To: design team
Subject: kick-off, robot vacuum with mop

A consumer brand wants an entry-level robot that vacuums hard floors and low rugs and gives a damp wipe in the same pass. It is for flats whose owners want one button and no app. We develop it, and a contract manufacturer builds 50,000 a year. The ex-works cost may not exceed 35 dollars.

What the brand asks for:

- It passes under furniture standing 85 mm off the floor. The body is at most 340 mm across and turns on the spot. Empty mass is at most 2 kg.
- Suction is 450 Pa. It holds 350 ml of dirt, about 0.15 kg.
- It runs 90 minutes on a charge, from an 11.1 V nominal supply, at a mean draw of 10.5 W.
- It travels at 0.2 m/s or more and climbs rug edges of 5 mm.
- It cleans along skirting boards.
- It notices furniture at a contact force of no more than 5 N and leaves no marks. It does not drive down stairs, and it stops when picked up.
- It charges within 6 hours from the brand's existing adapter: 14 V, 0.6 A, with a 5.5 x 2.1 mm barrel plug.

Owners empty the dirt, clean the filter and change the wipe without tools. A workshop may replace the battery. Expect hair, sand, grains of rice, and moisture from the wipe. The robot is used indoors only.

It must pass IEC 60335-2-2 for household vacuum cleaners.

The brand sells on a clean white look and a low price, so every extra drive or sensor has to earn its place. Please come back with a layout, the drives, the air path, and an honest list of what still needs testing.

## Design

**What fits under 85 mm**

Turning on the spot beside furniture calls for a round body with two driven wheels on a line near its centre. I take a radius of 150 mm and a height of 75 mm. A scanning turret would use up the headroom and much of the 35 dollars, so the robot finds walls by touch.

The first real choice is how dirt gets in. A roller brush across the mouth lifts more from carpet. It also needs another motor and gearbox, winds up hair, and takes the room where bin and battery must lie. If it drew 5 W on top of 13.7 W, the pack of 11.1 V x 2 Ah = 22.2 Wh would last only 71 minutes. Two side brushes and a plain suction mouth win. The brush hubs stand 180 mm apart, and the bristles reach 69 mm from each hub, about 40 mm past the rim, so they sweep the skirting.

The bin sits in the middle, over the mouth, and steps up at the rear to pass over the fan. Its deep part is centred within a few millimetres of the wheel line, so a full bin hardly shifts the balance. The battery goes ahead of the wheels, to keep weight on the front caster against the fan behind.

**Wheels that stay on the floor**

With dirt aboard, I reckon with 1.95 kg, or 19 N. If drag on a rug is a fifth of that, each 60 mm wheel needs 3.8 N / 2 x 30 mm = 0.057 N m. The rated torque is 0.08 N m. At a 5 mm edge the lever is 16.6 mm. Even with all the weight on the two wheels, each needs 9.6 N x 16.6 mm = 0.16 N m, against a peak of 0.25. The tyre must also grip with a friction of 0.66, hence soft TPE with tread.

A 370 motor at 4,600 rpm through 64:1 gives 72 rpm, or 0.23 m/s. A worm would do this in one stage but waste much of the battery. I use three spur stages of 12 to 48 teeth, module 0.6, in acetal. Two of the three large wheels are the same cluster gear, which saves a mould. At peak, the last mesh carries 0.25 N m / 14.4 mm = 17 N. On a 4 mm face, with a form factor of 0.3, that is 24 MPa, against a yield near 65; wear and fatigue are to be tested.

The gearbox is also the suspension arm. It swings about the motor's own axis, 54 mm behind the wheel, so the motor lead only twists by 18 degrees. The wheel can drop 54 mm x sin 18 = 17 mm. A spring pulls with 8.4 N at 34 mm above the pivot, which gives 8.4 x 34 / 54 = 5.3 N at the tyre. I estimate the load on each wheel at 6 to 7 N, so on a flat floor the arm should rest on its stop and fix the ride height. With the arm's own weight the margin is thin, so these loads are to be weighed. Near full drop a toe on the arm presses a microswitch, which tells the controller that the robot has been lifted.

The caster's fork has sloping legs that lift its small roller onto a rug.

**Air, dirt and a damp cloth**

A 54 mm impeller at 11,000 rpm has a tip speed of 31 m/s. Density times speed squared is about 1,160 Pa, so 450 Pa asks for 39 % of it, reasonable for backward-curved blades. The impeller sits directly on a flat 520 motor, with no gears.

The mouth is 110 mm wide at the floor and narrows to a throat of 50 x 9 mm. At an estimated 3.7 l/s, air rises there at about 8 m/s, which should carry sand and rice. A wider throat would slow the air and might let them fall back. The air then goes up a chimney in the bin, past a silicone flap, through mesh and pleated filter, and down into the fan. The bin rests on two 5 mm foam gaskets, squeezed to 3.5 mm, so it lifts straight out with no pipe to undo.

The mouth is a skid 7 mm above the floor, ramped on every side, with a rubber lip that wipes behind the throat.

For the wipe, a water tank would take bin volume and bring leaks near the electronics. A cloth wetted by hand costs almost nothing. Its plate floats on two hooks and two weak springs, 1 mm down and 4 mm up. A rigid plate could carry the robot's weight at a step and leave the wheels spinning.

**Touch, stairs and wiring**

The bumper covers the front half and moves 3 mm on slotted tongues. Each of two arms has a spring of about 1.5 N at 22 mm from its pivot, and the bumper pushes at 44 mm, so the two resist with 1.5 N together. With the switches pressed I expect about 3 N. At full speed the robot carries half of 1.95 kg x 0.226² = 0.05 J, while 3 N over 3 mm absorbs 0.009 J. The bumper therefore reaches its stops, and the soft strip round its face has to cushion the rest.

Three infrared sensors look at the floor, one in front and one on each side. Each diode and receiver has its own black tube, which keeps stray light out.

One main board lies across the front, and the start switch stands on it under the button. The leads to wheel motors and fan run behind a rib, clear of the bin well. Plugs are alike only where their pins are alike, so a lead in the wrong socket damages nothing. Side switch and charging socket stand in a wall of the chassis, so the white top lifts off with no wire attached.

**Plastic, moulds and the order of work**

At 50,000 a year injection moulding is the obvious process, and ABS suits housings, ducts and wheels. It asks for even walls, mostly 1.5 to 2 mm, draft, and few slides. Where a hook needs an undercut, a window in the plate often lets the mould reach it. The battery cover is flame-retardant ABS. Gears, sleeves, bumper arms, caster fork and roller are acetal because they slide. Gaskets, flap and cloth are die cut. Motors, switches, battery pack, pins and bronze bushes are bought.

The caster enters the chassis from below, and most other things from above: sensors, brush motors and fan, then the wheel modules with their covers, then bumper and main board. The battery goes in from below and the leads are plugged in. The top, with bin and lid, comes down next and takes six screws from below. Mouth, brushes and mop follow.

The owner opens the lid, lifts out the bin and pulls the filter. The mop plate pulls off by hand, and the cloth peels from its tape. A new battery means taking the top off, because its plug lies beneath; I accept that for a workshop job.

**Against the brief**

- Height: met, 76.2 mm against 85 at the lid's raised edge; to be checked again with the taller bin that the dirt asks for.
- Width: met, about 303 mm against 340 over strip and side switch; only the soft bristles reach further.
- Mass: estimated at 1.8 kg against 2 kg; to be weighed.
- Suction: 450 Pa, to be tested, also on a nearly empty battery. Fan and wheel motors are wound to reach their speeds at 9 V, and throttled above it. With a fan wound for 12 V, 450 Pa would ask for 69 % at 9 V instead of 39 %.
- Dirt: missed. The bin's deep part takes about 400 ml, but only some 230 ml lies below the flap, so suction may fall before the bin is full. Bin and chimney must rise until 350 ml fits below it; the missing 120 ml over some 75 cm² asks for 16 mm, with 8.8 mm left under 85, so the flap must also move nearer the lid, or the bin grow in plan.
- Run time: not shown, to be tested. Fan and wheels take 1.2 A x 9 V = 10.8 W, the brushes 0.16 A x 11.1 V = 1.8 W and the electronics at most 0.1 A x 11.1 V = 1.1 W, together 13.7 W. The pack's 22.2 Wh last 97 minutes, 8 % over the 90 with nothing for ageing; with 1.5 Ah it would be 73. Unless the draw falls, the cells must be larger.
- Draw: missed at the currents I allot, 13.7 W against 10.5. Level floors should need less; to be tested. Whether 13.7 W may stand is a question for the brand.
- Speed: met, 0.23 m/s against 0.2, down to 9 V. A motor wound for 12 V would fall under 0.2 below some 10.6 V.
- Rug edge of 5 mm: torque suffices; grip to be tested. So is a slanting approach, where a brush, its hub 3.9 mm and its soft arms 2 mm off the floor, can meet the edge before the caster lifts the nose. The mop plate floats 4 mm, so the cloth's pile must give the fifth.
- Skirting: the bristles reach it; pick-up to be tested.
- Hair, sand, rice and moisture: to be tested. Mop slots and vents open into the chassis; if damp gets in, they need shields.
- One button, no app: met, with one start button; the side switch can stay on.
- Contact force: about 3 N expected to trip the switches, to be tested, above all near the bumper's ends, since it slides only fore and aft. At 60 degrees off centre, 3 N / cos 60 = 6 N; unless yaw in its slots helps, the springs must be weaker. The arms press the switch levers to 7.8 mm from their holes. Switches of this kind may trip as late as 8.0 mm, and that 0.2 mm is thin. So each one is gauged to have tripped at 8.4 mm, which leaves 0.6 mm.
- Marks on furniture: to be tested, since the bumper bottoms at full speed. The 1.5 mm strip meets the last 0.04 J with 27 N or more; if it marks, it must be thicker or softer.
- Stairs and lifting: to be tested. No sensor looks behind, so the controller must back only over floor just crossed. Brushes must not spin on in someone's hands, so the lift switches are gauged too, and have the same 0.6 mm.
- Charging: 2 Ah / 0.5 A = 4 hours plus the final taper, within the adapter's 0.6 A; to be tested. At 0.39 A it would take 5.1 hours plus taper, which can pass six. The charger's heat is to be checked.
- Tool-free care: met. The cloth has no hem and may fray in the wash, so it needs one.
- IEC 60335-2-2: to be tested. Of the ABS parts, only the battery cover is flame-retardant; the others near live parts must pass the glow wire or change grade.
- Cost: not shown against 35 dollars; parts and moulds must be priced. Touch navigation, no roller brush, no tank, one wheel motor for both sides and the shared cluster gear serve it.

**What the model still lacks**

The model that follows has neither the taller bin, which must be settled before moulds are cut, nor the cloth's hem. The reversing limit belongs in the controller's program, and without it the robot isn't released.

design.py (build123d, millimetres) builds the pieces and their assembly, and ends with product, the parts list, where each made piece names the folder of its shop programs. Its other words: bodies: what moves as one, the first standing still; joins: how the copies of a body hold; joints: a tree, each at 0 in the pose drawn; stops: copies that meet at the end of a range; couples: gears, screws, belts and cables; followers: pushed along until they touch; rolls: how it runs on the floor; springs: their two ends; cables: drawn only; order: each copy with the way it comes from, and how far; show: about six seconds of the product at work; along: threaded on before the wire is fixed; limbs: a latch, tab or flap that bends as part of its piece; yearly: how many are made in a year; spec: the ratings, loads, sizes and flows of such a product; drives: what moves each axis; tools: tool points with their payload. Part 1 of 3:

FILE: design.py
"""The front is -y, the robot's left side is +x."""

import contextlib
import functools
import math

from build123d import *


# Body
BODY_R = 150
HEIGHT = 75
WALL = 2
COVE, RIB_COVE = WALL / 2, 0.6  # inside corners between walls (outside, one wall more), and at the roots of ribs and bosses
DRAFT = 1
SKIN_DRAFT = 0.6  # the outer walls lean in by this
SHUT_DRAFT = 4  # where the two halves of a mould slide on each other
FLOOR_Z = 10  # ground clearance
FLOOR_TOP = FLOOR_Z + WALL
FLOOR_R = 137
NOSE_FLOOR_R = 135  # from here the nose ramps up to the bumper's lower edge
EDGE_Z = 18.5  # the black edge of the chassis shows from here up to the shell
SPLIT_Z = 20
NOSE_R = 141  # chassis and shell behind the bumper
REAR_Y = 10  # the rear wall begins here
RIM_R = 147.8  # the rim slopes in from here
RIM_ROUND = 0.7
RIM_FOOT_R = 144
DECK_Z = 71
RIM_FALL = (HEIGHT - DECK_Z) / (RIM_R - RIM_FOOT_R)
SKIRT_Z = 44  # the shell is open below this, behind the bumper
SKIRT_Y = -6
TOWERS = [(109, -73), (124, 63), (52, 126)]  # screws from chassis to shell, each side
TOWER_Z = 59
FLOOR_RIBS = [((0, 60), (56, 60)), ((0, 110), (50, 110)), ((33, 60), (33, 84)), ((33, 96), (33, 110)),
              ((36.5, -40), (57, -40)), ((36.5, -70), (73, -70)), ((57, -40), (57, -92))]  # each side
FLOOR_RIB_H = 4.5
VENTS, VENT_STEP, VENT_R = 15, 2, (133, 144)  # exhaust slots

# Screws for plastics, 2.6 mm
PILOT_D = 2.05
CLEAR_D = 2.9
BOSS_D = 5.4
SUNK_D, SUNK_H = 8.6, 3.8  # cups that keep the heads under the robot above its floor pan
PRESS = 0.02  # under the 2 mm pins and shafts, whose knurls stand out to 2.2 and are drawn plain

# Top
TOP_R = 142.5
TOP_Z = HEIGHT - WALL
TOP_ROUND = 0.8
TOP_RIB_R = 137
SEAM_Y = -39
SEAM_GAP, SEAM_BEVEL = 0.6, 0.4
PANEL_BOSS_Z = 66
CUP_Z = PANEL_BOSS_Z - 1.6
HINGE_X = 104
HINGE_REACH = 17
HINGE_Y = SEAM_Y - SEAM_GAP / 2 - HINGE_REACH
HINGE_PIN_D = 3.6
NECK_W, NECK_T, CHEEK_T = 24, 4, 2.4
GUSSETS, GUSSET_STEP, GUSSET_T, GUSSET_Y = 6, 4.2, 1.2, (-33, 10, 66)  # full depth to, shallow from, end
POCKET_Z = 62  # the foot of the box round each gooseneck
PANEL_SCREWS = [(HINGE_X - 18.4, -46), (HINGE_X + 18.4, -46), (42, -121)]  # each side
LID_OPEN = 105
CATCH_Y, CATCH_Z, CATCH_W, CATCH_T, BARB = 131, 59, 12, 1.3, 0.7  # a detent that holds about 6 N; a finger lifts the tab with 4 to 5
CATCH_BEND = 5
SWELL_R, SWELL_H = 11, 1.2  # the lid's edge rises toward its tab
TAB_W, TAB_Z = 24, 71.5  # the tab lies flush in the rim, over a finger recess in the rear wall
RECESS_Y, RECESS_Z = 140, 55
BUTTON_Y = -100
BUTTON_W, BUTTON_ROUND = 20, 7
BUTTON_GAP, START_TRAVEL = 0.5, 0.25  # the gap over the start switch takes up the tolerances of board, chassis, shell and panel
BUTTON_TRAVEL = BUTTON_GAP + START_TRAVEL
BUTTON_SEAT_Z, BUTTON_CEILING = 63, HEIGHT - 1.5

# Bumper
BUMPER_Z = 15.5
BUMPER_END_Y = 4
BUMPER_TRAVEL = 3
FLANGE_R, FLANGE_T = 141.6, 1  # it slides under the top's edge
STRIP_Z, STRIP_H, STRIP_T, STRIP_END_Y = 24.5, 7, 1.5, -18
TRIM_T = 0.3  # the band under the strip is moulded in one with the bumper
BARB_X = [-138, -105, -55, 0, 55, 105, 138]
BARB_W, BARB_H = 3, 2.2
TONGUE = (62, -118)  # the post that guides it
TONGUE_Z, TONGUE_T, TONGUE_W = SPLIT_Z + 0.2, 2.2, 16
SLEEVE_D, SLEEVE_H, SLEEVE_FLANGE_D, SLEEVE_FLANGE_T = 8, 2.7, 12, 1.5
ARM_PIVOT = (28, -117)
ARM_Z, ARM_H, ARM_T = 31.8, 7, 2.6
ARM_SEAT = ARM_Z - TONGUE_T / 2 - 0.2
NOSE_D, NOSE_AT, NOSE_OFF = 3.6, 44, 2.2  # the bumper pushes here
HEEL_AT, HEEL_OFF = 50, 1.9  # and the heel moves the switch's lever by 3.4
ARM_SPRING_AT, ARM_SPRING_D, ARM_SPRING_L = 22, 5, 15
BUMP_SWITCH = (71, -109.4)  # the middle of its front face

# Subminiature lever microswitch, with two holes at 9.5. It trips with its lever 8.8 +0.8 -0.4 from the holes, each one gauged; bumper and wheel arms press it to 7.8.
SWITCH_L, SWITCH_W, SWITCH_T, SWITCH_PITCH = 19.8, 10.2, 6.4, 8
SWITCH_HOLES, SWITCH_HOLE_D, SWITCH_PEG_D, SWITCH_PILOT_D = [(-4.75, -7.3), (4.75, -7.3)], 2.35, 2.1, 1.75
LEVER_PIVOT, LEVER_L, LEVER_T, LEVER_FREE, LEVER_PRESSED = (-7.5, 1.1), 16, 0.3, 14, -3.2
PLUNGER_AT = 5

# Wheel modules. Their own frame: the origin on the motor's face, z outward, x toward the axle.
TRACK = 230
WHEEL_Y, WHEEL_R, WHEEL_W = 16, 30, 16
RIM_D = 52.6
TREADS = 24
MODULE = 0.6
PINION_TEETH, GEAR_TEETH, SHIFT, BACKLASH = 12, 48, 0.3, 0.1
STAGE = GEAR_TEETH / PINION_TEETH
CENTRES = MODULE * (PINION_TEETH + GEAR_TEETH) / 2
AXLE = 3 * CENTRES
PIVOT_Y = WHEEL_Y + AXLE
DROP = 18
CASE_X = 85
CASE_R, CASE_H, CASE_ROUND = 17.6, 17, 1.6
CASE_SCREWS = [(x, y) for x in (-13.2, AXLE + 13.2) for y in (-13.2, 13.2)]
GEAR_Z = [2.8, 7.1, 11.1]  # underside of each large wheel
GEAR_W, PINION_W, OUTPUT_W = 3, 5, 4
PIN_D, PIN_L, AXLE_PIN_L, PIN_Z = 2, 20, 14, -0.5
BUSH_D, BUSH_OUT, BUSH_L, BUSH_Z = 8, 11, 6, 15.3
WHEEL_AT = TRACK / 2 - CASE_X
KEY_L, KEY_FLATS = 6, 6
COLLAR_D, TRUNNION_D = 29, 8
LUG_W, LUG_T, LUG_H, LUG_BACK = 6, 3, 29.5, 9.2
HOOK_BACK, HOOK_H, HOOK_EYE_D = 4.7, 34, 1.6  # where the spring's hook bears: it swings evenly about the vertical
TOE, TOE_D = (2.2, 28.2), 4  # it trips the drop switch in the last 2 degrees of the drop
WELL_X = (82.7, 107, 105.7, 125.5)  # inside the well: gearbox from, to; wheel from, to
WELL_Y = (-4, 91, -16, 51)
ROOF_Z, HOOD_Z = 52.5, 64
COVER_SCREWS = [(94, -11), (132, -2), (114.5, 80)]
FOOT_W, FOOT_H = 10, 12  # the cover's gusseted feet carry what stands on the robot
SPRING_X, SPRING_D, SPRING_WIRE, SPRING_Z = CASE_X + CASE_H - LUG_T / 2, 6, 0.6, WHEEL_R + HOOK_H
TAG_T, TAG_REACH = 0.5, 6.2  # the spring's front hook bears in a tag, this far from its screw
ANCHOR_Y, ANCHOR_Z = 3, SPRING_Z - TAG_T / 2
DROP_SWITCH, DROP_SWITCH_Z = (92.5, 56.6), 53.7
MOTOR_D, MOTOR_L, MOTOR_HOLES, MOTOR_THREAD, SHAFT_D = 24.4, 30.8, 17, 3.5, 2  # 370 motor

# Caster
CASTER_Y, TRAIL = -104, 6
ROLLER_R, ROLLER_W = 9, 12
SKID = [(-12, 13), (-0.5, 3)]  # the fork's legs lift the roller onto a step
FORK_R, FORK_Z, FORK_TOP = 15, 20, 26
STEM_D, STEM_BOSS_Z = 4, 35

# Side brushes
BRUSH = (90, -81)
BRUSH_TURN = {1: -104, -1: -85}
TUFTS, TUFT_R, TUFT_D, TUFT_TIP_W = 3, 69, 3.2, 9.5
HUB_Z, HUB_H, HUB_R = 6.6, 5.4, 11
HUB_ARM_ROOT, HUB_ARM_L, TUFT_ROOT, TUFT_DIP = 8, 14, 4, 8  # the arms slope down, so that the floor bends each tuft by 3 mm
POST_FLATS, KNOB_D, KNOB_NECK_D, KNOB_H = 5, 4.6, 3.4, 1.2
HUB_SEAT = 2 * KNOB_H - HUB_H / 2  # the hub's underside, over the soft lip that clicks on the post's knob
BRUSH_MOTOR_AT, BRUSH_EARS, BRUSH_EAR_Z = 30, (-17, 50), 19  # along y from the post

# Fan. Its own frame has the origin on the floor under its axis.
FAN_Y = 90
FAN_MOTOR_D, FAN_MOTOR_L = 32, 22.5  # 520 motor
SCROLL_Z, SCROLL_TOP, SCROLL_WALL = 37.5, 50, 1.8
SCROLL_COVE, SPOUT_ROUND, SCROLL_FLANGE, TROUGH_WALL = SCROLL_WALL / 2, 1.5, 2.7, 1.6
SCROLL_EARS = [(-33, 20), (-27, -30), (45, 12)]
SPOUT, SPOUT_Z = (20, 38.5, 30, 48), SCROLL_Z - 12
TROUGH_R, TROUGH_Z = 28.5, SCROLL_Z - 6  # the volute deepens round the impeller, to 310 mm2 at its end
IMPELLER_R, EYE_R, DOME_R, BLADES = 27, 14, 14.5, 9
VOLUTE_R, VOLUTE_AT = IMPELLER_R + 4, -1.5  # its first half turn
IMPELLER_Z, BLADE_Z = 40.3, 46.5

# Bin and air path. About 3.7 l/s rise through throat and chimney at 8 m/s, which lifts sand and rice.
MOUTH_Y = 0
THROAT, FUNNEL, MOUTH_Z = (50, 9), (110, 13), 7
THROAT_Z = FLOOR_Z - 1.4
MOUTH_W, MOUTH_EDGE = 124, 1
MOUTH_RAMPS, EAR_Y, EAR_W = (-22, -9, 10, 19), -35, 12  # along y: nose, from and to of the flat, tail
MOUTH_SCREW = (56, -28)
LIP_L, LIP_H, LIP_T, LIP_Y = 100, 9, 1, 7  # it wipes the floor, and folds back on a step
BIN_W, BIN_FRONT, BIN_STEP, BIN_BACK, BIN_ROUND = 144, -18.5, 48, 114, 12
BIN_Z, SHELF_Z, BIN_TOP, BIN_WALL, BIN_PLAY = 15.5, 53.5, 69.5, 1.5, 0.8
BIN_COVE = BIN_WALL / 2
WELL_Z = BIN_Z - 1
SEAL_T, SEAL_H, SEAL_GAP = 2, 3, 1.35  # foam tape, squeezed by a third
BIN_RIM = BIN_TOP - SEAL_GAP
GRIP_X, GRIP_Y, GRIP, GRIP_Z = 20, 29, (20, 32), 57  # two wells in the bin's lid, for thumb and finger
PULL_TAB = (40, 9)
LATCH_W, LATCH_T, LATCH_OFF, LATCH_LEAN, LATCH_BARB, LATCH_Z = 8, 1.3, 3, 0.7, 0.85, 58  # each lets go at about 9 N
LATCH_BEND = 5
FLAP_PEG_D, FLAP_HEAD = 3, (4.8, 1)
CHIMNEY_Z, FLAP_PEGS, FLAP_PEG_Y = 48, (-18, 0, 18), MOUTH_Y - 9.3
FILTER_W, FILTER_L, FILTER_H, FILTER_Y, PLEATS, MESH_T = 104, 48, 10, 83, 20, 0.5
FILTER_EAR, FILTER_SEAT_H = (8, 16), 5.8

# Battery
PACK, PACK_Y = (69, 56, 19), -53.5
PACK_Z, BAY_Z, PAD_T = FLOOR_TOP + 1, 33, 1.5
PACK_LEAD = (-26, -31)
DOOR_W, DOOR_L, DOOR_SCREW_X = 96, 61, 42.5

# Boards and side panel
BOARD_W, BOARD_Y, BOARD_Z, BOARD_T = 124, (-112, -46), 40, 1.6
LAMP_X = -8
BOARD_SCREWS = [(40, -104), (57, -51)]  # each side
SOCKET_X, SOCKET_Y = 57, -51
SOCKETS = {  # kind, ways, x, y, turn. Two plugs are alike only where their pins are alike, so that a lead in the wrong place does no harm.
    "battery": ("XH", 3, PACK_LEAD[0], SOCKET_Y, 0),
    "side switch": ("XH", 2, -40, SOCKET_Y, 0),
    "charger": ("PH", 4, -13.5, SOCKET_Y, 0),
    "fan": ("XH", 4, 42.5, SOCKET_Y, 0),
    "front cliff": ("PH", 3, -18, -107, 0),
    **{f"{hand} {name}": (kind, ways, side * SOCKET_X, y, 90) for hand, side in (("left", 1), ("right", -1))
       for name, kind, ways, y in (("wheel", "PH", 5, -63.5), ("drop", "PH", 2, -75), ("brush", "ZH", 2, -83.5), ("cliff", "PH", 3, -93), ("bumper", "PH", 2, -102.5))},
}
SOCKET_KINDS = {"ZH": (1.5, 3, 3.5, 4.5), "PH": (2, 3.9, 4.5, 6), "XH": (2.5, 4.9, 5.8, 7)}  # JST: pitch, length beyond the pins, width, height
CLIFFS = [(0, -129, 0), (121, -40, 72), (-121, -40, -72)]  # x, y, turn
CLIFF_L, CLIFF_W, CLIFF_T, CLIFF_Z, CLIFF_HOLE_X = 36, 10, 1.2, 20, 14
CLIFF_EYE_X, CLIFF_TUBE_D, CLIFF_HEADER_X = 3.5, 4.8, -9.6  # diode and receiver each look down a black tube of the chassis
WINDOW_D, WINDOW_T, WINDOW_Z = 5.8, 1, FLOOR_Z + 0.2
SIDE_TURN, SIDE_R, SIDE_Z, SIDE_WALL = 166, 147.5, 44, 1.8
SIDE_W, SIDE_TOP = 36, 54
ROCKER_AT, ROCKER_CUT, JACK_AT = 8, (13.5, 9), -8.5
FENCE = (76.3, -12, 28)  # x, from, to: a rib that keeps the leads from under the bin well, each side

# Mop
MOP_R, MOP_Y, CLOTH_T, TAPE_T, MOP_T = 130, 66, 4, 1, 2  # the plate begins behind where the gearboxes swing down
CLOTH_SQUEEZE, TAPE_POCKET = 0.5, 0.6  # the plate presses the pile on the floor
MOP_SAG, MOP_FLOAT = 1, 4  # the plate floats on its hooks, so that the wheels keep their load at a step
MOP_HOOK, MOP_HOOK_Z, MOP_HOOK_W, MOP_HOOK_LEAN, MOP_BARB = (72, 92), 18, 10, 0.7, 1.3
MOP_BEND = 5.5
MOP_SPRING, MOP_SPRING_D, MOP_SPRING_L = (56, 92), 6.5, 15
MOP_PEG_D, MOP_PEG_TIP_D, MOP_PEG_GRIP, MOP_PEG_H = 6.1, 4.7, 0.8, 3  # a spring's end coil opens over its peg, and stays on when the plate is taken off
MOP_KEY, MOP_KEY_Z = (0, 120), 17  # a peg off the hooks' line: the plate goes on one way only
TAPE_AT, TAPE = (38, 83), (60, 20)

SIDES = (1, -1)
HANDS = {1: "left", -1: "right"}
MOP_Z = CLOTH_T - CLOTH_SQUEEZE
MOP_TOP = MOP_Z + MOP_T
UP = (Align.CENTER, Align.CENTER, Align.MIN)


def tan(degrees):
    return math.tan(math.radians(degrees))


def polar(r, degrees, about=(0, 0)):
    return (about[0] + r * math.cos(math.radians(degrees)), about[1] + r * math.sin(math.radians(degrees)))


def both(spots):
    """The spots, and their mirror images on the other side."""
    return [(side * x, y) for side in SIDES for x, y in spots]


def skin_r(z, r=BODY_R, base=SPLIT_Z):
    """The radius of a drafted outer wall at height z."""
    return r - (z - base) * tan(SKIN_DRAFT)


# Sketches


def rects(w, l, spots=((0, 0),), r=0, turn=0):
    with BuildSketch() as sketch:
        with Locations(*spots):
            RectangleRounded(w, l, r, rotation=turn) if r else Rectangle(w, l, rotation=turn)
    return sketch.sketch


def span(x0, x1, y0, y1, r=0):
    return rects(abs(x1 - x0), abs(y1 - y0), [((x0 + x1) / 2, (y0 + y1) / 2)], r)


def discs(d, spots=((0, 0),)):
    with BuildSketch() as sketch:
        with Locations(*spots):
            Circle(d / 2)
    return sketch.sketch


def slot(a, b, w):
    """A slot w wide between the centres a and b."""
    with BuildSketch() as sketch:
        with Locations(((a[0] + b[0]) / 2, (a[1] + b[1]) / 2)):
            SlotCenterToCenter(math.dist(a, b), w, rotation=math.degrees(math.atan2(b[1] - a[1], b[0] - a[0])))
    return sketch.sketch


def outline(*corners):
    """A polygon. A corner with a third number is rounded by that radius."""
    with BuildSketch() as sketch:
        Polygon(*[corner[:2] for corner in corners], align=None)
        for x, y, r in (corner for corner in corners if len(corner) == 3):
            fillet(sketch.vertices().sort_by_distance((x, y, 0))[0], r)
    return sketch.sketch


def hexagon(flats):
    with BuildSketch() as sketch:
        RegularPolygon(flats / 2, 6, major_radius=False)
    return sketch.sketch


def mirrored(sketch):
    """The sketch, and its mirror image on the other side."""
    return Sketch([*sketch.faces(), *sketch.mirror(Plane.YZ).faces()])


def segment(r, y, side, corner=0):
    """The part of a disc that lies behind (side 1) or ahead of (side -1) the line at y."""
    with BuildSketch() as sketch:
        Circle(r)
        with Locations((0, y - side * r)):
            Rectangle(3 * r, 2 * r, mode=Mode.SUBTRACT)
        if corner:
            fillet(sketch.vertices().filter_by(lambda v: abs(v.Y - y) < 1e-3), corner)
    return sketch.sketch


# Features: each adds to the part that is being built, or cuts it


def prism(sketch, z0, z1, draft=0, mode=Mode.ADD, plane=Plane.XY, r=0):
    """Extrudes a sketch from z0 to z1. It has its true size at z0, and narrows by the draft; r rounds its edges at z1."""
    solids = []
    for face in sketch.faces():
        face = face if face.normal_at().Z > 0 else -face
        solid = extrude(face, abs(z1 - z0), taper=draft, mode=Mode.PRIVATE).solid()
        if r:
            solid = solid.fillet(r, solid.edges().group_by(Axis.Z)[-1])
        solids.append(plane * Pos(0, 0, z0) * (solid if z1 > z0 else solid.mirror(Plane.XY)))
    return add(solids, mode=mode)


def posts(d, spots, z0, z1, draft=0, mode=Mode.ADD):
    """Round posts or holes from z0 to z1: d across at z0, and narrowing by the draft."""
    h = abs(z1 - z0)
    ends = (d / 2, d / 2 - h * tan(draft))[:: 1 if z1 > z0 else -1]
    with Locations(*[(x, y, min(z0, z1)) for x, y in spots]):
        return Cone(*ends, h, align=UP, mode=mode) if draft else Cylinder(d / 2, h, align=UP, mode=mode)


def holes(d, spots, z0, z1, draft=0):
    return posts(d, spots, z0, z1, draft, Mode.SUBTRACT)


def pilots(spots, mouth, end, d=PILOT_D):
    """Drafted holes for the screws to cut their thread in."""
    return holes(d + 0.1, spots, mouth, end, SKIN_DRAFT)


def bosses(spots, root, top, d=BOSS_D):
    """Drafted screw bosses, d across at their free end."""
    return posts(d + 2 * abs(top - root) * tan(SKIN_DRAFT), spots, root, top, SKIN_DRAFT)


def turned(*corners, at=(0, 0), mode=Mode.ADD):
    """Revolves a profile of (radius, z) about a vertical axis."""
    return revolve(Pos(*at) * (Plane.XZ * outline(*corners)), Axis((*at, 0), (0, 0, 1)), mode=mode)


def sharp_edges(part, inside):
    """The edges at which two faces meet in an inside corner, or in an outside one."""
    sides = {}
    for face in part.faces():
        for edge in face.edges():
            sides.setdefault(edge, []).append((face, edge.position_at(0.5), edge.tangent_at(0.5)))
    found = ShapeList()
    for edge, ((face, middle, along), *others) in sides.items():
        for other, *_ in others:
            turn = face.normal_at(middle).cross(other.normal_at(middle)).dot(along)
            if abs(turn) > 0.2 and (turn < 0) == inside:
                found.append(edge)
    return found


def inside_corners(builder):
    return sharp_edges(builder.part, True)


def outside_corners(builder):
    return sharp_edges(builder.part, False)


def level(*heights):
    """Picks the edges that lie flat at one of these heights."""
    return lambda edge: any(all(abs(edge.position_at(t).Z - z) < 0.01 for t in (0, 0.5, 1)) for z in heights)


@contextlib.contextmanager
def coves(builder, r, but=lambda edge: False):
    """Rounds the inside corners that the features of the block leave."""
    before = [edge.position_at(0.5) for edge in inside_corners(builder)]
    yield
    fillet([edge for edge in inside_corners(builder) if not but(edge) and all((edge.position_at(0.5) - old).length > 0.01 for old in before)], r)


CUT = Mode.SUBTRACT
CENTRE = [(0, 0)]
ALONG_Y = Plane.XZ  # a sketch in x and z; its heights run toward -y
ALONG_X = Plane.YZ  # a sketch in y and z; its heights run toward +x
SIDE_PLANE = Plane((*polar(SIDE_R, SIDE_TURN), SIDE_Z), (*polar(1, SIDE_TURN + 90), 0), (*polar(1, SIDE_TURN), 0))


# Chassis


@functools.cache
def chassis_skin(top=SPLIT_Z):
    """The dish of the chassis: narrow behind the bumper, flush with the rear wall."""
    with BuildPart() as skin:
        turned((0, FLOOR_Z), (FLOOR_R + 0.5, FLOOR_Z), (BODY_R, EDGE_Z), (BODY_R, top), (0, top))
        prism(outline((REAR_Y + 0.3, 5), (REAR_Y, SPLIT_Z), (REAR_Y, top + 1), (-200, top + 1), (-200, 5)), -200, 200, mode=CUT, plane=ALONG_X)
        turned((0, FLOOR_Z), (NOSE_FLOOR_R, FLOOR_Z), (NOSE_R, BUMPER_Z), (NOSE_R, top), (0, top))
    return skin.part


@functools.cache
def chassis_room():
    with BuildPart() as room:
        turned((0, FLOOR_TOP), (FLOOR_R, FLOOR_TOP, WALL), (BODY_R - 4.2, EDGE_Z - 0.2, WALL), (BODY_R - 3.9, 30), (0, 30))
        prism(outline((REAR_Y + WALL + 0.4, 5), (REAR_Y + WALL, 31), (-200, 31), (-200, 5)), -200, 200, mode=CUT, plane=ALONG_X)
        turned((0, FLOOR_TOP), (NOSE_FLOOR_R - 0.7, FLOOR_TOP, WALL), (NOSE_R - WALL, BUMPER_Z + 0.9, WALL), (NOSE_R - WALL + 0.3, 30), (0, 30))
    return room.part


def well_plan(grow=0):
    """The opening for a wheel and its gearbox, on the left side."""
    (x0, x1, x2, x3), (y0, y1, y2, y3), r, nook = WELL_X, WELL_Y, 2 + grow, 5 - grow
    return outline((x0 - grow, y0 - grow, r), (x2 - grow, y0 - grow, nook), (x2 - grow, y2 - grow, r), (x3 + grow, y2 - grow, r),
                   (x3 + grow, y3 + grow, r), (x1 + grow, y3 + grow, nook), (x1 + grow, y1 + grow, r), (x0 - grow, y1 + grow, r))


PIVOT_SEATS = [(COLLAR_D, WELL_X[0] - 1), (TRUNNION_D, WELL_X[1] + 1)]


def pivot_seats(side):
    """The two plain bearings of a wheel arm, half in the chassis and half in the wheel cover."""
    for d, x in PIVOT_SEATS:
        prism(discs(d + 0.3, [(PIVOT_Y, WHEEL_R)]), side * x - 2.5, side * x + 2.5, mode=CUT, plane=ALONG_X)


def on_cliffs(x, y=0):
    """A point of a cliff sensor's frame, for each of the three."""
    return [tuple((Location((cx, cy, 0), turn) * Pos(x, y)).position)[:2] for cx, cy, turn in CLIFFS]


def crosses(spots, l, t=1.4):
    with BuildSketch() as sketch:
        with Locations(*spots):
            Rectangle(l, t)
            Rectangle(t, l)
    return sketch.sketch


def floor_ribs(t=1.3):
    with BuildSketch() as ribs:
        for (x0, y0), (x1, y1) in FLOOR_RIBS:
            with Locations(*both([((x0 + x1) / 2, (y0 + y1) / 2)])):
                Rectangle(abs(x1 - x0) + t, abs(y1 - y0) + t)
    return ribs.sketch


def on_switch(at, spots, looks=-1):
    """Points of a microswitch whose front face is at that place and looks ahead (-1) or back (1)."""
    return [(at[0] + x, at[1] + looks * y) for x, y in spots]


def side_outline(grow=0, foot=SPLIT_Z):
    """The wall for rocker switch and charging socket, seen from outside. It widens toward its foot."""
    top, low = SIDE_TOP + grow - SIDE_Z, foot - SIDE_Z
    half = SIDE_W / 2 + grow
    wide = half + (top - low) * tan(SHUT_DRAFT)
    return outline((-wide, low), (wide, low), (half, top, 3 + grow), (-half, top, 3 + grow))


def side_holes():
    return rects(*ROCKER_CUT, [(ROCKER_AT, 0)]) + discs(8.2, [(JACK_AT, 0)])


@functools.cache
def side_wall():
    """It stands on the chassis and fills a notch of the shell, so that the top goes on with no lead tied to it."""
    ribs = [tuple((SIDE_PLANE.location * Pos(side * (SIDE_W / 2 - 1), 0, -4.5)).position)[:2] for side in SIDES]
    with BuildPart() as wall:
        prism(side_outline(foot=FLOOR_TOP), 0, -4, plane=SIDE_PLANE)
        prism(rects(60, 80), -SIDE_WALL, -6, mode=CUT, plane=Plane(SIDE_PLANE.location * Rot(-0.55, 0, 0)))
        prism(side_holes(), 0, -4, mode=CUT, plane=SIDE_PLANE)
        prism(rects(7, 1.6, ribs, turn=SIDE_TURN), FLOOR_TOP, SIDE_Z - 10, 0.5)
    return wall.part


@functools.cache
def make_chassis():
    root = FLOOR_Z + 1
    spring_x, spring_y = ARM_PIVOT[0] + ARM_SPRING_AT, ARM_PIVOT[1] + ARM_T / 2 + ARM_SPRING_L
    tall = [  # spots, top, pilot hole
        (both(BOARD_SCREWS), BOARD_Z, PILOT_D),
        (both(COVER_SCREWS), WHEEL_R, PILOT_D),
        ([(x, FAN_Y + y) for x, y in SCROLL_EARS], SCROLL_Z, PILOT_D),
        (both(on_switch(BUMP_SWITCH, SWITCH_HOLES[:1])), ARM_Z - SWITCH_T / 2, SWITCH_PILOT_D),
    ]
    short = [
        (both([(BRUSH[0], BRUSH[1] + y) for y in BRUSH_EARS]), BRUSH_EAR_Z),
        (on_cliffs(CLIFF_HOLE_X), CLIFF_Z),
    ]
    under, sunk_z = both([(DOOR_SCREW_X, PACK_Y), MOUTH_SCREW]), FLOOR_Z + SUNK_H
    eyes = on_cliffs(CLIFF_EYE_X) + on_cliffs(-CLIFF_EYE_X)
    switch_pegs = both(on_switch(BUMP_SWITCH, SWITCH_HOLES[1:]))
    mop_slots = both([(MOP_HOOK[0] - 2, MOP_HOOK[1])])
    caster_r, cheek = FORK_R + 3.3, ARM_SPRING_D / 2 + 0.2
    seat = outline(*[(spring_x + x, spring_y + y) for x, y in ((-cheek - 1.6, -4), (-cheek, -4), (-cheek, 0), (cheek, 0), (cheek, -4), (cheek + 1.6, -4), (cheek + 1.6, 1.6), (-cheek - 1.6, 1.6))])
    ties = [slot((x, y), (x + dx, y + dy), 1.4) for (x, y), (dx, dy) in zip(COVER_SCREWS, ((0, 5.5), (-5.5, 0), (-6.5, 0)))]
    with BuildPart() as chassis:
        # dish, with the lip that locates the shell
        posts(2 * BODY_R + 4, CENTRE, FLOOR_Z - 1, SPLIT_Z)
        prism(segment(BODY_R - WALL - 0.25, REAR_Y + WALL + 3, 1), SPLIT_Z, SPLIT_Z + 3)
        fillet(inside_corners(chassis).filter_by(GeomType.CIRCLE), RIB_COVE)
        add(chassis_room(), mode=CUT)
        # wheel wells, screw towers, battery bay and caster well
        with coves(chassis, COVE):
            prism(mirrored(well_plan(WALL + 0.3)), root, WHEEL_R, DRAFT)
        with coves(chassis, COVE):
            posts(10.8, both(TOWERS), root, TOWER_Z, SKIN_DRAFT)
            prism(rects(DOOR_W + 4, DOOR_L + 4, [(0, PACK_Y)], 5), root, FLOOR_TOP + WALL)
            prism(rects(PACK[0] + 5.6, PACK[1] + 5.6, [(0, PACK_Y)], 3.8), root, BAY_Z + WALL, DRAFT, r=COVE + WALL)
            posts(SUNK_D + 4, under, root, sunk_z + 1.6, DRAFT)
        turned((0, root), (caster_r + WALL, root), (caster_r + WALL, FLOOR_TOP), (caster_r, FLOOR_TOP, COVE), (caster_r - 0.3, FORK_TOP + WALL, COVE + WALL), (0, FORK_TOP + WALL), at=(0, CASTER_Y))
        # bosses, posts and ribs
        with coves(chassis, RIB_COVE, but=level(ARM_SEAT, ARM_Z - cheek)):
            for spots, top, *_ in tall + short:
                bosses(spots, root, top)
            bosses([(0, CASTER_Y)], FORK_TOP, STEM_BOSS_Z, 7.6)
            bosses(under, root, sunk_z + 9)
            posts(BOSS_D, both([TONGUE]), root, SPLIT_Z + SLEEVE_H, 0.5)
            bosses(both([ARM_PIVOT]), root, ARM_SEAT + SLEEVE_H, BOSS_D - 0.2)
            prism(crosses(both([ARM_PIVOT]), 12, 1.6), root, ARM_SEAT, 0.5)
            bosses(switch_pegs, root, ARM_Z - SWITCH_T / 2, 3.8)
            bosses(on_cliffs(-CLIFF_HOLE_X), root, CLIFF_Z, 3.8)
            bosses(eyes, root, CLIFF_Z, CLIFF_TUBE_D + 2.6)
            posts(3.4, [(0, CASTER_Y + 11)], FORK_TOP + 1, BOARD_Z, SKIN_DRAFT)
            prism(mirrored(seat), root, ARM_Z + 3.5, 0.5)
            prism(rects(1.4, 5, both([(spring_x, spring_y - 1.5)])), root, ARM_Z - cheek, 0.5)
            prism(floor_ribs(), root, FLOOR_TOP + FLOOR_RIB_H, SKIN_DRAFT)
            prism(mirrored(Sketch(ties)), root, WHEEL_R - 1, 0.5)
            prism(mirrored(span(FENCE[0] - 0.7, FENCE[0] + 0.7, *FENCE[1:])), root, FLOOR_TOP + 8, 0.5)
            prism(rects(8, MOP_HOOK_W + 4.4, mop_slots, 1.5), root, MOP_HOOK_Z, DRAFT)
            prism(discs(MOP_SPRING_D + 5.4, both([MOP_SPRING])), root, MOP_TOP + MOP_SPRING_L + 1.6, DRAFT, r=RIB_COVE + 1.6)
        prism(crosses(both([TONGUE]), SLEEVE_FLANGE_D), root, SPLIT_Z, 0.5)
        posts(SWITCH_PEG_D, switch_pegs, ARM_Z - SWITCH_T / 2, ARM_Z + 1)
        posts(2, on_cliffs(-CLIFF_HOLE_X), CLIFF_Z, CLIFF_Z + 2)
        prism(side_outline(), 0, 5, mode=CUT, plane=SIDE_PLANE)
        add(side_wall())
        add(chassis_skin(TOWER_Z + 5), mode=Mode.INTERSECT)
        # openings and pockets
        prism(mirrored(well_plan()), WHEEL_R + 1, FLOOR_Z - 1, 0.5, CUT)
        for side in SIDES:
            pivot_seats(side)
        prism(rects(DOOR_W + 0.4, DOOR_L + 0.4, [(0, PACK_Y)], 3.2), FLOOR_Z, FLOOR_TOP, mode=CUT, r=RIB_COVE)
        prism(rects(PACK[0] + 1.4, PACK[1] + 1.4, [(0, PACK_Y)], 1.6), FLOOR_Z, BAY_Z, DRAFT, CUT, r=COVE)
        prism(rects(12, 7, [PACK_LEAD], 2), BAY_Z, BAY_Z + WALL, mode=CUT)
        prism(discs(2 * FORK_R + 2, [(0, CASTER_Y)]), FLOOR_Z, FORK_TOP, DRAFT, CUT, r=COVE)
        holes(STEM_D + 0.2, [(0, CASTER_Y)], FORK_TOP, STEM_BOSS_Z)
        prism(discs(7.2, both(TOWERS)), FLOOR_Z, TOWER_Z - WALL, SKIN_DRAFT, CUT, r=RIB_COVE)
        holes(CLEAR_D, both(TOWERS), TOWER_Z - WALL, TOWER_Z)
        holes(10.4, both([BRUSH]), FLOOR_Z, FLOOR_TOP)
        prism(rects(*THROAT, [(0, MOUTH_Y)], 4), FLOOR_Z, FLOOR_TOP, mode=CUT)
        holes(CLIFF_TUBE_D, eyes, FLOOR_Z, CLIFF_Z, SKIN_DRAFT)
        holes(WINDOW_D + 0.15, eyes, FLOOR_Z, WINDOW_Z + WINDOW_T)
        holes(SUNK_D + 0.5, under, FLOOR_Z, sunk_z, DRAFT)
        prism(discs(MOP_SPRING_D + 2, both([MOP_SPRING])), FLOOR_Z, MOP_TOP + MOP_SPRING_L, DRAFT, CUT, r=RIB_COVE)
        holes(8, [MOP_KEY], FLOOR_Z, FLOOR_TOP)
        prism(rects(4.4, MOP_HOOK_W + 0.6, mop_slots), MOP_HOOK_Z, FLOOR_Z, 0.5, CUT)
        vents = [90 + VENT_STEP * (k - VENTS // 2) for k in range(VENTS)]
        prism(Sketch([slot(polar(VENT_R[0] + 1, a), polar(VENT_R[1] - 1, a), 2) for a in vents]), EDGE_Z, FLOOR_Z - 1, DRAFT, CUT)
        # pilot holes; tall bosses are cored from below
        for spots, top, d in tall + [(both([ARM_PIVOT]), ARM_SEAT + SLEEVE_H, PILOT_D)]:
            pilots(spots, top, top - 9, d)
            holes(3.2, spots, FLOOR_Z, top - 10.5, SKIN_DRAFT)
        for spots, top in short + [(both([TONGUE]), SPLIT_Z + SLEEVE_H)]:
            pilots(spots, top, FLOOR_TOP - 0.2)
        pilots(under, sunk_z, sunk_z + 7.5)
    return chassis.part


def sunk_screws(spots, z):
    """Cups that rise from the floor pan's level z into the chassis."""
    posts(SUNK_D, spots, z, z + SUNK_H, DRAFT)
    holes(5.7, spots, z - 3, z + SUNK_H - 1.6, DRAFT)
    holes(CLEAR_D, spots, z, z + SUNK_H)


@functools.cache
def make_battery_cover():
    with BuildPart() as cover:
        prism(rects(DOOR_W, DOOR_L, r=3), 0, WALL, r=RIB_COVE)
        prism(rects(1.2, PACK[1] - 8, [(x, 0) for x in (-22, 0, 22)]), WALL, PACK_Z - FLOOR_Z)  # the pack lies on these
        sunk_screws(both([(DOOR_SCREW_X, 0)]), 0)
    return cover.part


def make_battery_pad():
    with BuildPart() as pad:
        prism(rects(36, 40, r=3), 0, PAD_T)
    return pad.part


# Shell and top


def rim_profile(foot_r):
    """The rim, from the top of the outer wall down its inner slope to foot_r."""
    return [(skin_r(HEIGHT), HEIGHT, RIM_ROUND), (RIM_R, HEIGHT, RIM_ROUND), (foot_r, HEIGHT - (RIM_R - foot_r) * RIM_FALL)]


BIN_ENDS = ((BIN_FRONT, -1), (BIN_BACK, 1))


def bin_plan(grow):
    return span(-BIN_W / 2 - grow, BIN_W / 2 + grow, BIN_FRONT - grow, BIN_BACK + grow, BIN_ROUND + grow)


@functools.cache
def bin_body(grow, floor, shelf, top):
    """The stepped shape that bin and well share: deep in front, shallow over the fan."""
    step = BIN_STEP + grow
    with BuildPart() as body:
        prism(bin_plan(grow + (top - BIN_TOP) * tan(DRAFT)), top, floor, DRAFT)
        prism(outline((step, shelf, 3.5 - grow), (200, shelf), (200, floor - 1), (step - (shelf - floor + 1) * tan(DRAFT), floor - 1)), -100, 100, mode=CUT, plane=ALONG_X)
        fillet(outside_corners(body).filter_by(level(top), reverse=True), COVE + BIN_WALL + grow)
    return body.part


@functools.cache
def skirt_window():
    """The opening under the front of the shell, through which the bumper reaches its posts and arms."""
    with BuildPart() as window:
        lean = (SKIRT_Z - SPLIT_Z + 1) * tan(SHUT_DRAFT)
        prism(outline((SKIRT_Y, SPLIT_Z - 1), (SKIRT_Y - lean, SKIRT_Z), (-200, SKIRT_Z), (-200, SPLIT_Z - 1)), -200, 200, plane=ALONG_X)
    return window.part


@functools.cache
def shell_room():
    """Its bevelled foot clears the root of the chassis's lip."""
    ceiling, inner, foot = DECK_Z - WALL, BODY_R - WALL, RIM_FOOT_R + 0.4
    ridge = ceiling + (skin_r(DECK_Z, inner) - foot) * RIM_FALL
    with BuildPart() as room:
        turned((0, SPLIT_Z), (inner + 0.5, SPLIT_Z), (inner, SPLIT_Z + 0.5), (skin_r(ridge, inner), ridge, COVE), (foot, ceiling, COVE), (0, ceiling))
        prism(outline((REAR_Y + WALL, SPLIT_Z), (REAR_Y + WALL + 0.6, HEIGHT), (-200, HEIGHT), (-200, SPLIT_Z)), -200, 200, mode=CUT, plane=ALONG_X)
        turned((0, SPLIT_Z), (NOSE_R - WALL, SPLIT_Z), (skin_r(ceiling, NOSE_R - WALL), ceiling - 1.4, COVE), (TOP_RIB_R - 0.8, ceiling, COVE), (0, ceiling))
    return room.part


def hinge_box(x, wall):
    """The pocket for a gooseneck and its gussets (wall 0), or the box round it, whose sides carry the cradles."""
    deep, shallow, half = GUSSET_Y[0], GUSSET_Y[1] + 4, NECK_W / 2 + 0.3 + wall
    top, foot = (DECK_Z - WALL, POCKET_Z) if wall else (DECK_Z, POCKET_Z + WALL)
    front, r = HINGE_Y - 8.5 - min(wall, WALL), COVE + 1.5 * wall
    with BuildPart(mode=Mode.PRIVATE) as pocket:
        prism(outline((x - half, front, r), (x + half, front, r), (x + half, shallow + 1), (x - half, shallow + 1)), top, POCKET_Z, SKIN_DRAFT)
        prism(outline((deep, foot), (shallow, top), (shallow + 2, top), (shallow + 2, POCKET_Z - 1), (deep + 0.1, POCKET_Z - 1)), -200, 200, mode=CUT, plane=ALONG_X)
    return pocket.part


@functools.cache
def side_notch():
    with BuildPart() as notch:
        prism(side_outline(0.3, SPLIT_Z - 1), -4, 60, plane=SIDE_PLANE)
    return notch.part


def pull_tabs(grow=0):
    """The tabs at the front and back of the bin's lid."""
    w, l = PULL_TAB
    return Sketch([span(-w / 2 - grow, w / 2 + grow, y - way * (5 + grow), y + way * (l + grow), 4 + grow) for y, way in BIN_ENDS])


@functools.cache
def recess_block(half):
    with BuildPart() as block:
        prism(span(-half, half, RECESS_Y - WALL, BODY_R + 10, 5), DECK_Z, RECESS_Z - WALL, DRAFT, r=COVE + WALL)
        posts(2 * BODY_R - WALL - 1, CENTRE, SPLIT_Z, DECK_Z, mode=Mode.INTERSECT)
    return block.part


@functools.cache
def make_shell():
    ceiling = DECK_Z - WALL
    well_shelf = SHELF_Z - 0.5
    slot_w = NECK_W + 0.6
    cheeks = both([(HINGE_X + side * (slot_w + CHEEK_T) / 2, HINGE_Y) for side in SIDES])
    recess = TAB_W / 2 + 0.4
    with BuildPart() as shell:
        # rear wall with its rim, and the narrower front, bevelled under the bumper's flange
        *rim, rim_foot = rim_profile(RIM_FOOT_R)
        turned((0, SPLIT_Z), (BODY_R, SPLIT_Z), *rim, (*rim_foot, COVE), (0, DECK_Z))
        prism(outline((REAR_Y, SPLIT_Z), (REAR_Y + 0.6, HEIGHT + 1), (-200, HEIGHT + 1), (-200, SPLIT_Z)), -200, 200, mode=CUT, plane=ALONG_X)
        with coves(shell, COVE, but=lambda edge: edge.center().Z > ceiling):
            turned((0, SPLIT_Z), (NOSE_R, SPLIT_Z), (skin_r(ceiling, NOSE_R), ceiling + 0.2), (TOP_RIB_R + 0.3, DECK_Z), (0, DECK_Z))
        add(shell_room(), mode=CUT)
        add(skirt_window(), mode=CUT)
        # under the deck: the bin well, the goosenecks' boxes, and cups for the front panel
        with coves(shell, COVE):
            add(bin_body(BIN_PLAY + WALL, WELL_Z - WALL, well_shelf - WALL, ceiling))
            prism(pull_tabs(1 + WALL), ceiling, well_shelf - WALL, DRAFT, r=COVE + WALL)
        with coves(shell, COVE):
            add([hinge_box(side * HINGE_X, CHEEK_T) for side in SIDES])
            posts(10, both(PANEL_SCREWS), ceiling, CUP_Z, DRAFT)
        # bosses for the chassis, the button's cup, the rib for the lid's hook, and the back of the finger recess
        with coves(shell, RIB_COVE):
            bosses(both(TOWERS), ceiling, TOWER_Z)
            prism(rects(BUTTON_W + 8.4, BUTTON_W + 8.4, [(0, BUTTON_Y)], BUTTON_ROUND + 4.2), ceiling, ceiling - 1)
            posts(12.6, [(0, BUTTON_Y)], ceiling, BUTTON_SEAT_Z - WALL, DRAFT)
            prism(span(-CATCH_W / 2 - 2, CATCH_W / 2 + 2, CATCH_Y + 0.1, CATCH_Y + 2), ceiling, CATCH_Z, SKIN_DRAFT)
            add(recess_block(recess + WALL))
        # the bin well is hollowed, with a pocket for each latch of the bin's lid
        add(bin_body(BIN_PLAY, WELL_Z, well_shelf, DECK_Z), mode=CUT)
        prism(pull_tabs(1), DECK_Z, well_shelf, DRAFT, CUT, r=COVE)
        posts(3, both([(58, 0), (58, 36)]), WELL_Z, BIN_Z)
        prism(gasket_plan(1, MOUTH_Y), WELL_Z - WALL, WELL_Z, mode=CUT)
        holes(48, [(0, FAN_Y)], well_shelf - WALL, well_shelf)
        # bosses and cups are cored
        pilots(both(TOWERS), TOWER_Z, ceiling)
        prism(discs(6.4, both(PANEL_SCREWS)), DECK_Z, PANEL_BOSS_Z, DRAFT, CUT, r=0.3)
        holes(CLEAR_D, both(PANEL_SCREWS), CUP_Z, PANEL_BOSS_Z)
        prism(rects(BUTTON_W + 4.4, BUTTON_W + 4.4, [(0, BUTTON_Y)], BUTTON_ROUND + 2.2), DECK_Z, DECK_Z - 1, mode=CUT, r=RIB_COVE)
        prism(rects(3, 8, [(LAMP_X, BUTTON_Y)], 1), DECK_Z, ceiling - 2, mode=CUT)  # the lamp lights the button through this
        prism(discs(9, [(0, BUTTON_Y)]), DECK_Z, BUTTON_SEAT_Z, DRAFT, CUT, r=RIB_COVE)
        holes(5.4, [(0, BUTTON_Y)], BUTTON_SEAT_Z - WALL, BUTTON_SEAT_Z)
        # lid: a slot and two cradles for each gooseneck, and a slot for the hook
        with coves(shell, COVE, but=lambda edge: edge.length < NECK_W + 6):
            add([hinge_box(side * HINGE_X, 0) for side in SIDES], mode=CUT)
        prism(rects(CHEEK_T, 10, cheeks), DECK_Z, TOP_Z - 0.1)
        for side in SIDES:
            prism(slot((HINGE_Y, DECK_Z + 0.1), (HINGE_Y, HEIGHT), HINGE_PIN_D + 0.2), side * HINGE_X - slot_w / 2 - CHEEK_T, side * HINGE_X + slot_w / 2 + CHEEK_T, mode=CUT, plane=ALONG_X)
        prism(span(-CATCH_W / 2 - 0.8, CATCH_W / 2 + 0.8, CATCH_Y - 3, CATCH_Y + 0.1), ceiling - COVE, DECK_Z, mode=CUT)
        lead_in = outline((CATCH_Y, ceiling), (CATCH_Y + 0.1, ceiling), (CATCH_Y + 1.4, DECK_Z), (CATCH_Y, DECK_Z))
        prism(lead_in, -CATCH_W / 2 - 0.8, CATCH_W / 2 + 0.8, mode=CUT, plane=ALONG_X)
        # finger recess under the lid's tab, and the notch for the wall of switch and socket
        prism(span(-recess, recess, RECESS_Y, BODY_R + 10, 3), HEIGHT + 1, RECESS_Z, DRAFT, CUT, r=COVE)
        add(side_notch(), mode=CUT)
    return shell.part


def top_plate(side):
    """The lid (side 1) or the front panel (side -1): a plate with a rounded rim, and a rib that lies on the shell."""
    edge = SEAM_Y + side * SEAM_GAP / 2
    turned((0, TOP_Z), (TOP_RIB_R - 1.2, TOP_Z), (TOP_RIB_R - 1.2, DECK_Z), (TOP_RIB_R, DECK_Z), (TOP_RIB_R, TOP_Z), (TOP_R, TOP_Z), (TOP_R, HEIGHT, TOP_ROUND), (0, HEIGHT))
    prism(span(-200, 200, edge, edge - side * 200), DECK_Z - 1, HEIGHT + 1, mode=CUT)


@functools.cache
def make_front_panel():
    with BuildPart() as panel:
        top_plate(-1)
        edge = SEAM_Y - SEAM_GAP / 2  # bevelled, so that the goosenecks pass it
        prism(outline((edge, TOP_Z), (edge, HEIGHT), (edge - SEAM_BEVEL, HEIGHT)), -200, 200, mode=CUT, plane=ALONG_X)
        prism(rects(BUTTON_W + 0.4, BUTTON_W + 0.4, [(0, BUTTON_Y)], BUTTON_ROUND + 0.2), TOP_Z, HEIGHT, mode=CUT)
        bosses(both(PANEL_SCREWS), TOP_Z, PANEL_BOSS_Z)
        pilots(both(PANEL_SCREWS), PANEL_BOSS_Z, TOP_Z + 0.2)
        prism(span(-78, 78, SEAM_Y - 6, SEAM_Y - 4.8), TOP_Z, DECK_Z)
    return panel.part


def gooseneck():
    """The hinge arm in y and z: a leg down from the pin, and an arc round the front panel's edge to the lid. Open, the leg lies under that edge."""
    inner, hub = HINGE_REACH + SEAM_GAP, HINGE_PIN_D / 2
    outer = inner + NECK_T
    with BuildSketch() as neck:
        with Locations((HINGE_Y, DECK_Z)):
            Circle(outer)
            Circle(inner, mode=CUT)
            Polygon((0, 0), polar(40, -LID_OPEN), (40, -40), (40, WALL), (0, WALL), align=None, mode=Mode.INTERSECT)
            Polygon((0, hub), (0, -hub), (outer, WALL - NECK_T), (outer, WALL), (HINGE_REACH, WALL), rotation=-LID_OPEN, align=None)
            Circle(outer, mode=Mode.INTERSECT)
    return neck.sketch


def neck_width(x):
    """The drafted sides of a gooseneck, in x and z."""
    low = DECK_Z - HINGE_REACH - 8
    half = [(NECK_W / 2, TOP_Z), (NECK_W / 2, DECK_Z), (NECK_W / 2 - (DECK_Z - low) * tan(SHUT_DRAFT - 1), low)]
    return outline(*[(x + w, z) for w, z in half], *[(x - w, z) for w, z in half[::-1]])


@functools.cache
def hinge_arm(x):
    with BuildPart() as arm:
        prism(gooseneck(), x - NECK_W, x + NECK_W, plane=ALONG_X)
        prism(neck_width(x), 0, 100, mode=Mode.INTERSECT, plane=ALONG_Y)
        prism(discs(HINGE_PIN_D, [(HINGE_Y, DECK_Z)]), x - NECK_W / 2 - 2.4, x + NECK_W / 2 + 2.4, plane=ALONG_X)
    return arm.part


@functools.cache
def gussets(x):
    """Ribs that lead a gooseneck's load into the lid."""
    (deep, shallow, end), root, low = GUSSET_Y, SEAM_Y + WALL, POCKET_Z + WALL + 0.8
    with BuildPart() as ribs:
        prism(rects(GUSSET_T, end - root + 2, [(x + GUSSET_STEP * (k - (GUSSETS - 1) / 2), (root + end) / 2) for k in range(GUSSETS)]), TOP_Z, low, SKIN_DRAFT)
        prism(outline((root, TOP_Z), (root, low), (deep, low), (shallow, DECK_Z + 0.3), (end - 20, DECK_Z + 0.3), (end, TOP_Z)), -200, 200, mode=Mode.INTERSECT, plane=ALONG_X)
    return ribs.part


@functools.cache
def lid_tab():
    """The rim's own profile, carried on the lid across the finger recess, and the swell that leads up to it."""
    ball = (SWELL_R**2 + SWELL_H**2) / (2 * SWELL_H)
    edge, groove = TOP_R - TOP_ROUND, RIM_R - (RIM_R - RIM_FOOT_R) / 2
    with BuildPart() as tab:
        with Locations((0, TOP_R, HEIGHT + SWELL_H - ball)):
            Sphere(ball, rotation=(90, 0, 0))
        turned((0, HEIGHT - 1), (edge, HEIGHT - 1), (edge, HEIGHT), (edge - 0.8, HEIGHT + 2), (0, HEIGHT + 2), mode=Mode.INTERSECT)
        turned((TOP_R - 1.5, TOP_Z), (RIM_FOOT_R, TAB_Z), (skin_r(TOP_Z), TAB_Z), (skin_r(TOP_Z), TOP_Z), *rim_profile(groove), (TOP_R - 1.5, HEIGHT - 0.2))
        prism(span(-TAB_W / 2, TAB_W / 2, 0, BODY_R + 5), TAB_Z - 1, HEIGHT + 2, mode=Mode.INTERSECT)
    return tab.part


@functools.cache
def make_lid():
    with BuildPart() as lid:
        top_plate(1)
        add(lid_tab())
        prism(Sketch([span(x - 0.6, x + 0.6, SEAM_Y + 8, 108) for x in (-45, 45)]), TOP_Z, DECK_Z)  # these ribs hold the bin down
        add([feature(side * HINGE_X) for side in SIDES for feature in (hinge_arm, gussets)])
        hook = outline((CATCH_Y - CATCH_T - 0.15, TOP_Z), (CATCH_Y - CATCH_T + 0.05, CATCH_Z - 4), (CATCH_Y - CATCH_T + 0.55, CATCH_Z - 4), (CATCH_Y + 0.1 + BARB, CATCH_Z - BARB - 0.5),
                       (CATCH_Y + 0.1 + BARB, CATCH_Z - BARB), (CATCH_Y, CATCH_Z + 0.1), (CATCH_Y, TOP_Z))
        prism(hook, -CATCH_W / 2, CATCH_W / 2, plane=ALONG_X)
    return lid.part


PLUNGER_TOP = BOARD_Z + BOARD_T + 13  # 6 x 6 x 13 tactile switch


@functools.cache
def make_button():
    flange = TOP_Z - 1.2
    with BuildPart() as button:
        prism(rects(BUTTON_W, BUTTON_W, r=BUTTON_ROUND), TOP_Z, HEIGHT)
        fillet(button.edges().group_by(Axis.Z)[-1], 0.4)
        prism(rects(BUTTON_W + 3, BUTTON_W + 3, r=BUTTON_ROUND + 1.5), flange, TOP_Z)
        prism(rects(BUTTON_W - 3, BUTTON_W - 3, r=BUTTON_ROUND - 1.5), flange, BUTTON_CEILING, mode=CUT)
        prism(crosses(CENTRE, 5.1, 1.4), BUTTON_CEILING, PLUNGER_TOP + BUTTON_GAP, SKIN_DRAFT)
    return button.part


# Bumper

STRIP_MID = STRIP_Z + STRIP_H / 2

STRIKER_Y = ARM_PIVOT[1] - NOSE_OFF - NOSE_D / 2


def barb_lanes(play):
    return rects(BARB_W + 2 * play, BARB_H + 2 * play, [(x, STRIP_MID) for x in BARB_X])


@functools.cache
def bumper_trim():
    """The band under the buffer strip; it ends where the strip does."""
    with BuildPart() as trim:
        turned((BODY_R - 1, BUMPER_Z), (skin_r(BUMPER_Z) + TRIM_T, BUMPER_Z, 0.5), (skin_r(STRIP_Z) + TRIM_T, STRIP_Z), (BODY_R - 1, STRIP_Z))
        prism(outline((STRIP_END_Y, BUMPER_Z - 1), (STRIP_END_Y - 0.2, STRIP_Z + 1), (200, STRIP_Z + 1), (200, BUMPER_Z - 1)), -200, 200, mode=CUT, plane=ALONG_X)
    return trim.part


@functools.cache
def make_bumper():
    inner = BODY_R - WALL
    lip_r = RIM_FOOT_R + 1.3
    x, y = TONGUE
    with BuildPart() as bumper:
        # tongues, side rests and strikers reach in from the wall
        prism(mirrored(slot(TONGUE, (x, -BODY_R), TONGUE_W)), TONGUE_Z, TONGUE_Z + TONGUE_T)
        prism(mirrored(span(NOSE_R - 6, BODY_R + 5, -32, -18, 3)), TONGUE_Z, TONGUE_Z + TONGUE_T)
        prism(rects(6, 2.4, both([(ARM_PIVOT[0] + NOSE_AT, ARM_Z)])), BODY_R - 15, -STRIKER_Y, DRAFT, plane=ALONG_Y)
        posts(2 * inner + WALL, CENTRE, BUMPER_Z, HEIGHT, mode=Mode.INTERSECT)
        turned((skin_r(BUMPER_Z, inner), BUMPER_Z), (skin_r(BUMPER_Z), BUMPER_Z, 0.5), *rim_profile(lip_r),
               (FLANGE_R, DECK_Z + FLANGE_T), (FLANGE_R, DECK_Z), (skin_r(DECK_Z, inner), DECK_Z - 0.2))
        add(bumper_trim())
        # the tips flare inside, and are rounded at the foot
        flare = [(skin_r(BUMPER_Z, inner) - 0.5, -12), (skin_r(BUMPER_Z, inner) + 0.6, 9)]
        prism(outline(*flare, *[(-x, y) for x, y in flare[::-1]]), BUMPER_Z, DECK_Z - 0.2, SKIN_DRAFT, CUT)
        prism(outline((BUMPER_END_Y, BUMPER_Z - 1), (BUMPER_END_Y - 0.6, HEIGHT + 1), (200, HEIGHT + 1), (200, BUMPER_Z - 1)), -200, 200, mode=CUT, plane=ALONG_X)
        prism(span(BUMPER_END_Y - 3, 9, BUMPER_Z - 1, BUMPER_Z + 3) - discs(6, [(BUMPER_END_Y - 3.05, BUMPER_Z + 3)]), -200, 200, mode=CUT, plane=ALONG_X)
        prism(rects(SLEEVE_D + 1, SLEEVE_D + 0.2 + BUMPER_TRAVEL, both([(x, y - BUMPER_TRAVEL / 2)]), SLEEVE_D / 2), TONGUE_Z, TONGUE_Z + TONGUE_T, mode=CUT)
        prism(barb_lanes(0.1), 0, BODY_R + 5, mode=CUT, plane=ALONG_Y)
    return bumper.part


@functools.cache
def make_buffer_strip():
    low, high = STRIP_Z, STRIP_Z + STRIP_H
    inside = skin_r(STRIP_MID, BODY_R - WALL) - 0.05
    with BuildPart() as strip:
        # barbs: a neck through the wall, and a head behind it
        turned((BODY_R + 0.5, STRIP_MID - BARB_H / 2), (BODY_R + 0.5, STRIP_MID + BARB_H / 2), (inside, STRIP_MID + BARB_H / 2), (inside, STRIP_MID + BARB_H / 2 + 0.6),
               (inside - 1.8, STRIP_MID + 0.7), (inside - 1.8, STRIP_MID - 0.7), (inside, STRIP_MID - BARB_H / 2 - 0.6), (inside, STRIP_MID - BARB_H / 2))
        tip = lambda x: -math.sqrt((inside - 1.8) ** 2 - (abs(x) - BARB_W / 4) ** 2)
        prism(Sketch([span(x - BARB_W / 2, x + BARB_W / 2, -BODY_R - 5, tip(x) - 0.1) for x in BARB_X]), low, high, mode=Mode.INTERSECT)
        turned((skin_r(low), low), (BODY_R + STRIP_T, low, 0.8), (BODY_R + STRIP_T, high, 0.8), (skin_r(high), high))
        prism(span(-2 * BODY_R, STRIP_END_Y, low - 0.01, high + 0.01, 1.5), -200, 200, mode=Mode.INTERSECT, plane=ALONG_X)
    return strip.part


@functools.cache
def make_sleeve():
    top = SLEEVE_H + SLEEVE_FLANGE_T
    with BuildPart() as sleeve:
        turned((BOSS_D / 2 + 0.1, 0.1), (SLEEVE_D / 2, 0.1), (SLEEVE_D / 2, SLEEVE_H), (SLEEVE_FLANGE_D / 2, SLEEVE_H), (SLEEVE_FLANGE_D / 2, top),
               (CLEAR_D / 2, top), (CLEAR_D / 2, SLEEVE_H), (BOSS_D / 2 + 0.1, SLEEVE_H))
    return sleeve.part


@functools.cache
def make_bumper_arm():
    """The same both ways up, so that it serves both sides."""
    with BuildPart() as arm:
        prism(discs(13), -TONGUE_T / 2, TONGUE_T / 2)
        prism(span(0, 12, -3, 3), -TONGUE_T / 2, TONGUE_T / 2)
        blade = span(7.5, HEEL_AT + 1, -ARM_T / 2, ARM_T / 2) + discs(NOSE_D, [(NOSE_AT, -NOSE_OFF), (HEEL_AT, HEEL_OFF)])
        for way in SIDES:
            prism(blade, 0, way * ARM_H / 2, SKIN_DRAFT)
        prism(discs(3.6, [(ARM_SPRING_AT, 0)]), 0, -ARM_T / 2 - 3, 3, plane=ALONG_Y)  # spring peg
        holes(SLEEVE_D + 0.3, CENTRE, -ARM_H, ARM_H)
    return arm.part


# Side brushes


def hub_body():
    prism(discs(9.4), HUB_SEAT, HUB_H / 2)
    prism(discs(11) + Sketch([rects(3, 3.4, [polar(6, a + 60)], turn=a + 60) for a in range(0, 360, 360 // TUFTS)]), HUB_SEAT, HUB_SEAT + 1.6)  # keys for the arms


@functools.cache
def make_brush_hub():
    """In the frame of the arms and tufts."""
    with BuildPart() as hub:
        hub_body()
        prism(hexagon(POST_FLATS + 0.15), HUB_SEAT, HUB_H / 2, mode=CUT)
    return hub.part


@functools.cache
def make_brush_arms():
    """Moulded over the hub and the roots of the tufts. The first arm lies along x."""
    half = HUB_H / 2
    with BuildPart() as core:
        hub_body()
    with BuildPart() as arms:
        turned((0, -half), (HUB_R, -half, 2), (HUB_R, half, 2), (0, half))
        for arm in tuft_planes():
            prism(discs(HUB_H - 0.2), 0, HUB_ARM_L, plane=arm)
            prism(discs(TUFT_D), TUFT_ROOT, HUB_ARM_L, mode=CUT, plane=arm)
        add(core.part, mode=CUT)
        holes(KNOB_NECK_D + 0.1, CENTRE, -half, HUB_SEAT)
        holes(KNOB_D + 1.4, CENTRE, -half, KNOB_H - half)
    return arms.part


def tuft_planes(turn=0):
    """At the root of each arm, looking along it."""
    return [Plane((*polar(HUB_ARM_ROOT, turn + a), 0), (*polar(1, turn + a + 90), 0), (*polar(1, turn + a), -tan(TUFT_DIP))) for a in range(0, 360, 360 // TUFTS)]


@functools.cache
def make_tuft():
    arm = tuft_planes()[0]
    with BuildPart() as tuft:
        with BuildSketch(arm.offset(HUB_ARM_L)):
            Ellipse(TUFT_D / 2, TUFT_D / 2)
        for x, z, w, h in ((37, 2.7, 4.8, 3), (53, 1.4, 7, 2.3), (TUFT_R, 0.9, TUFT_TIP_W, 1.8)):
            with BuildSketch(Plane.YZ.offset(x)):
                with Locations((0, z - HUB_Z)):
                    Ellipse(w / 2, h / 2)
        loft()
        prism(discs(TUFT_D), TUFT_ROOT, HUB_ARM_L, plane=arm)
    return tuft.part
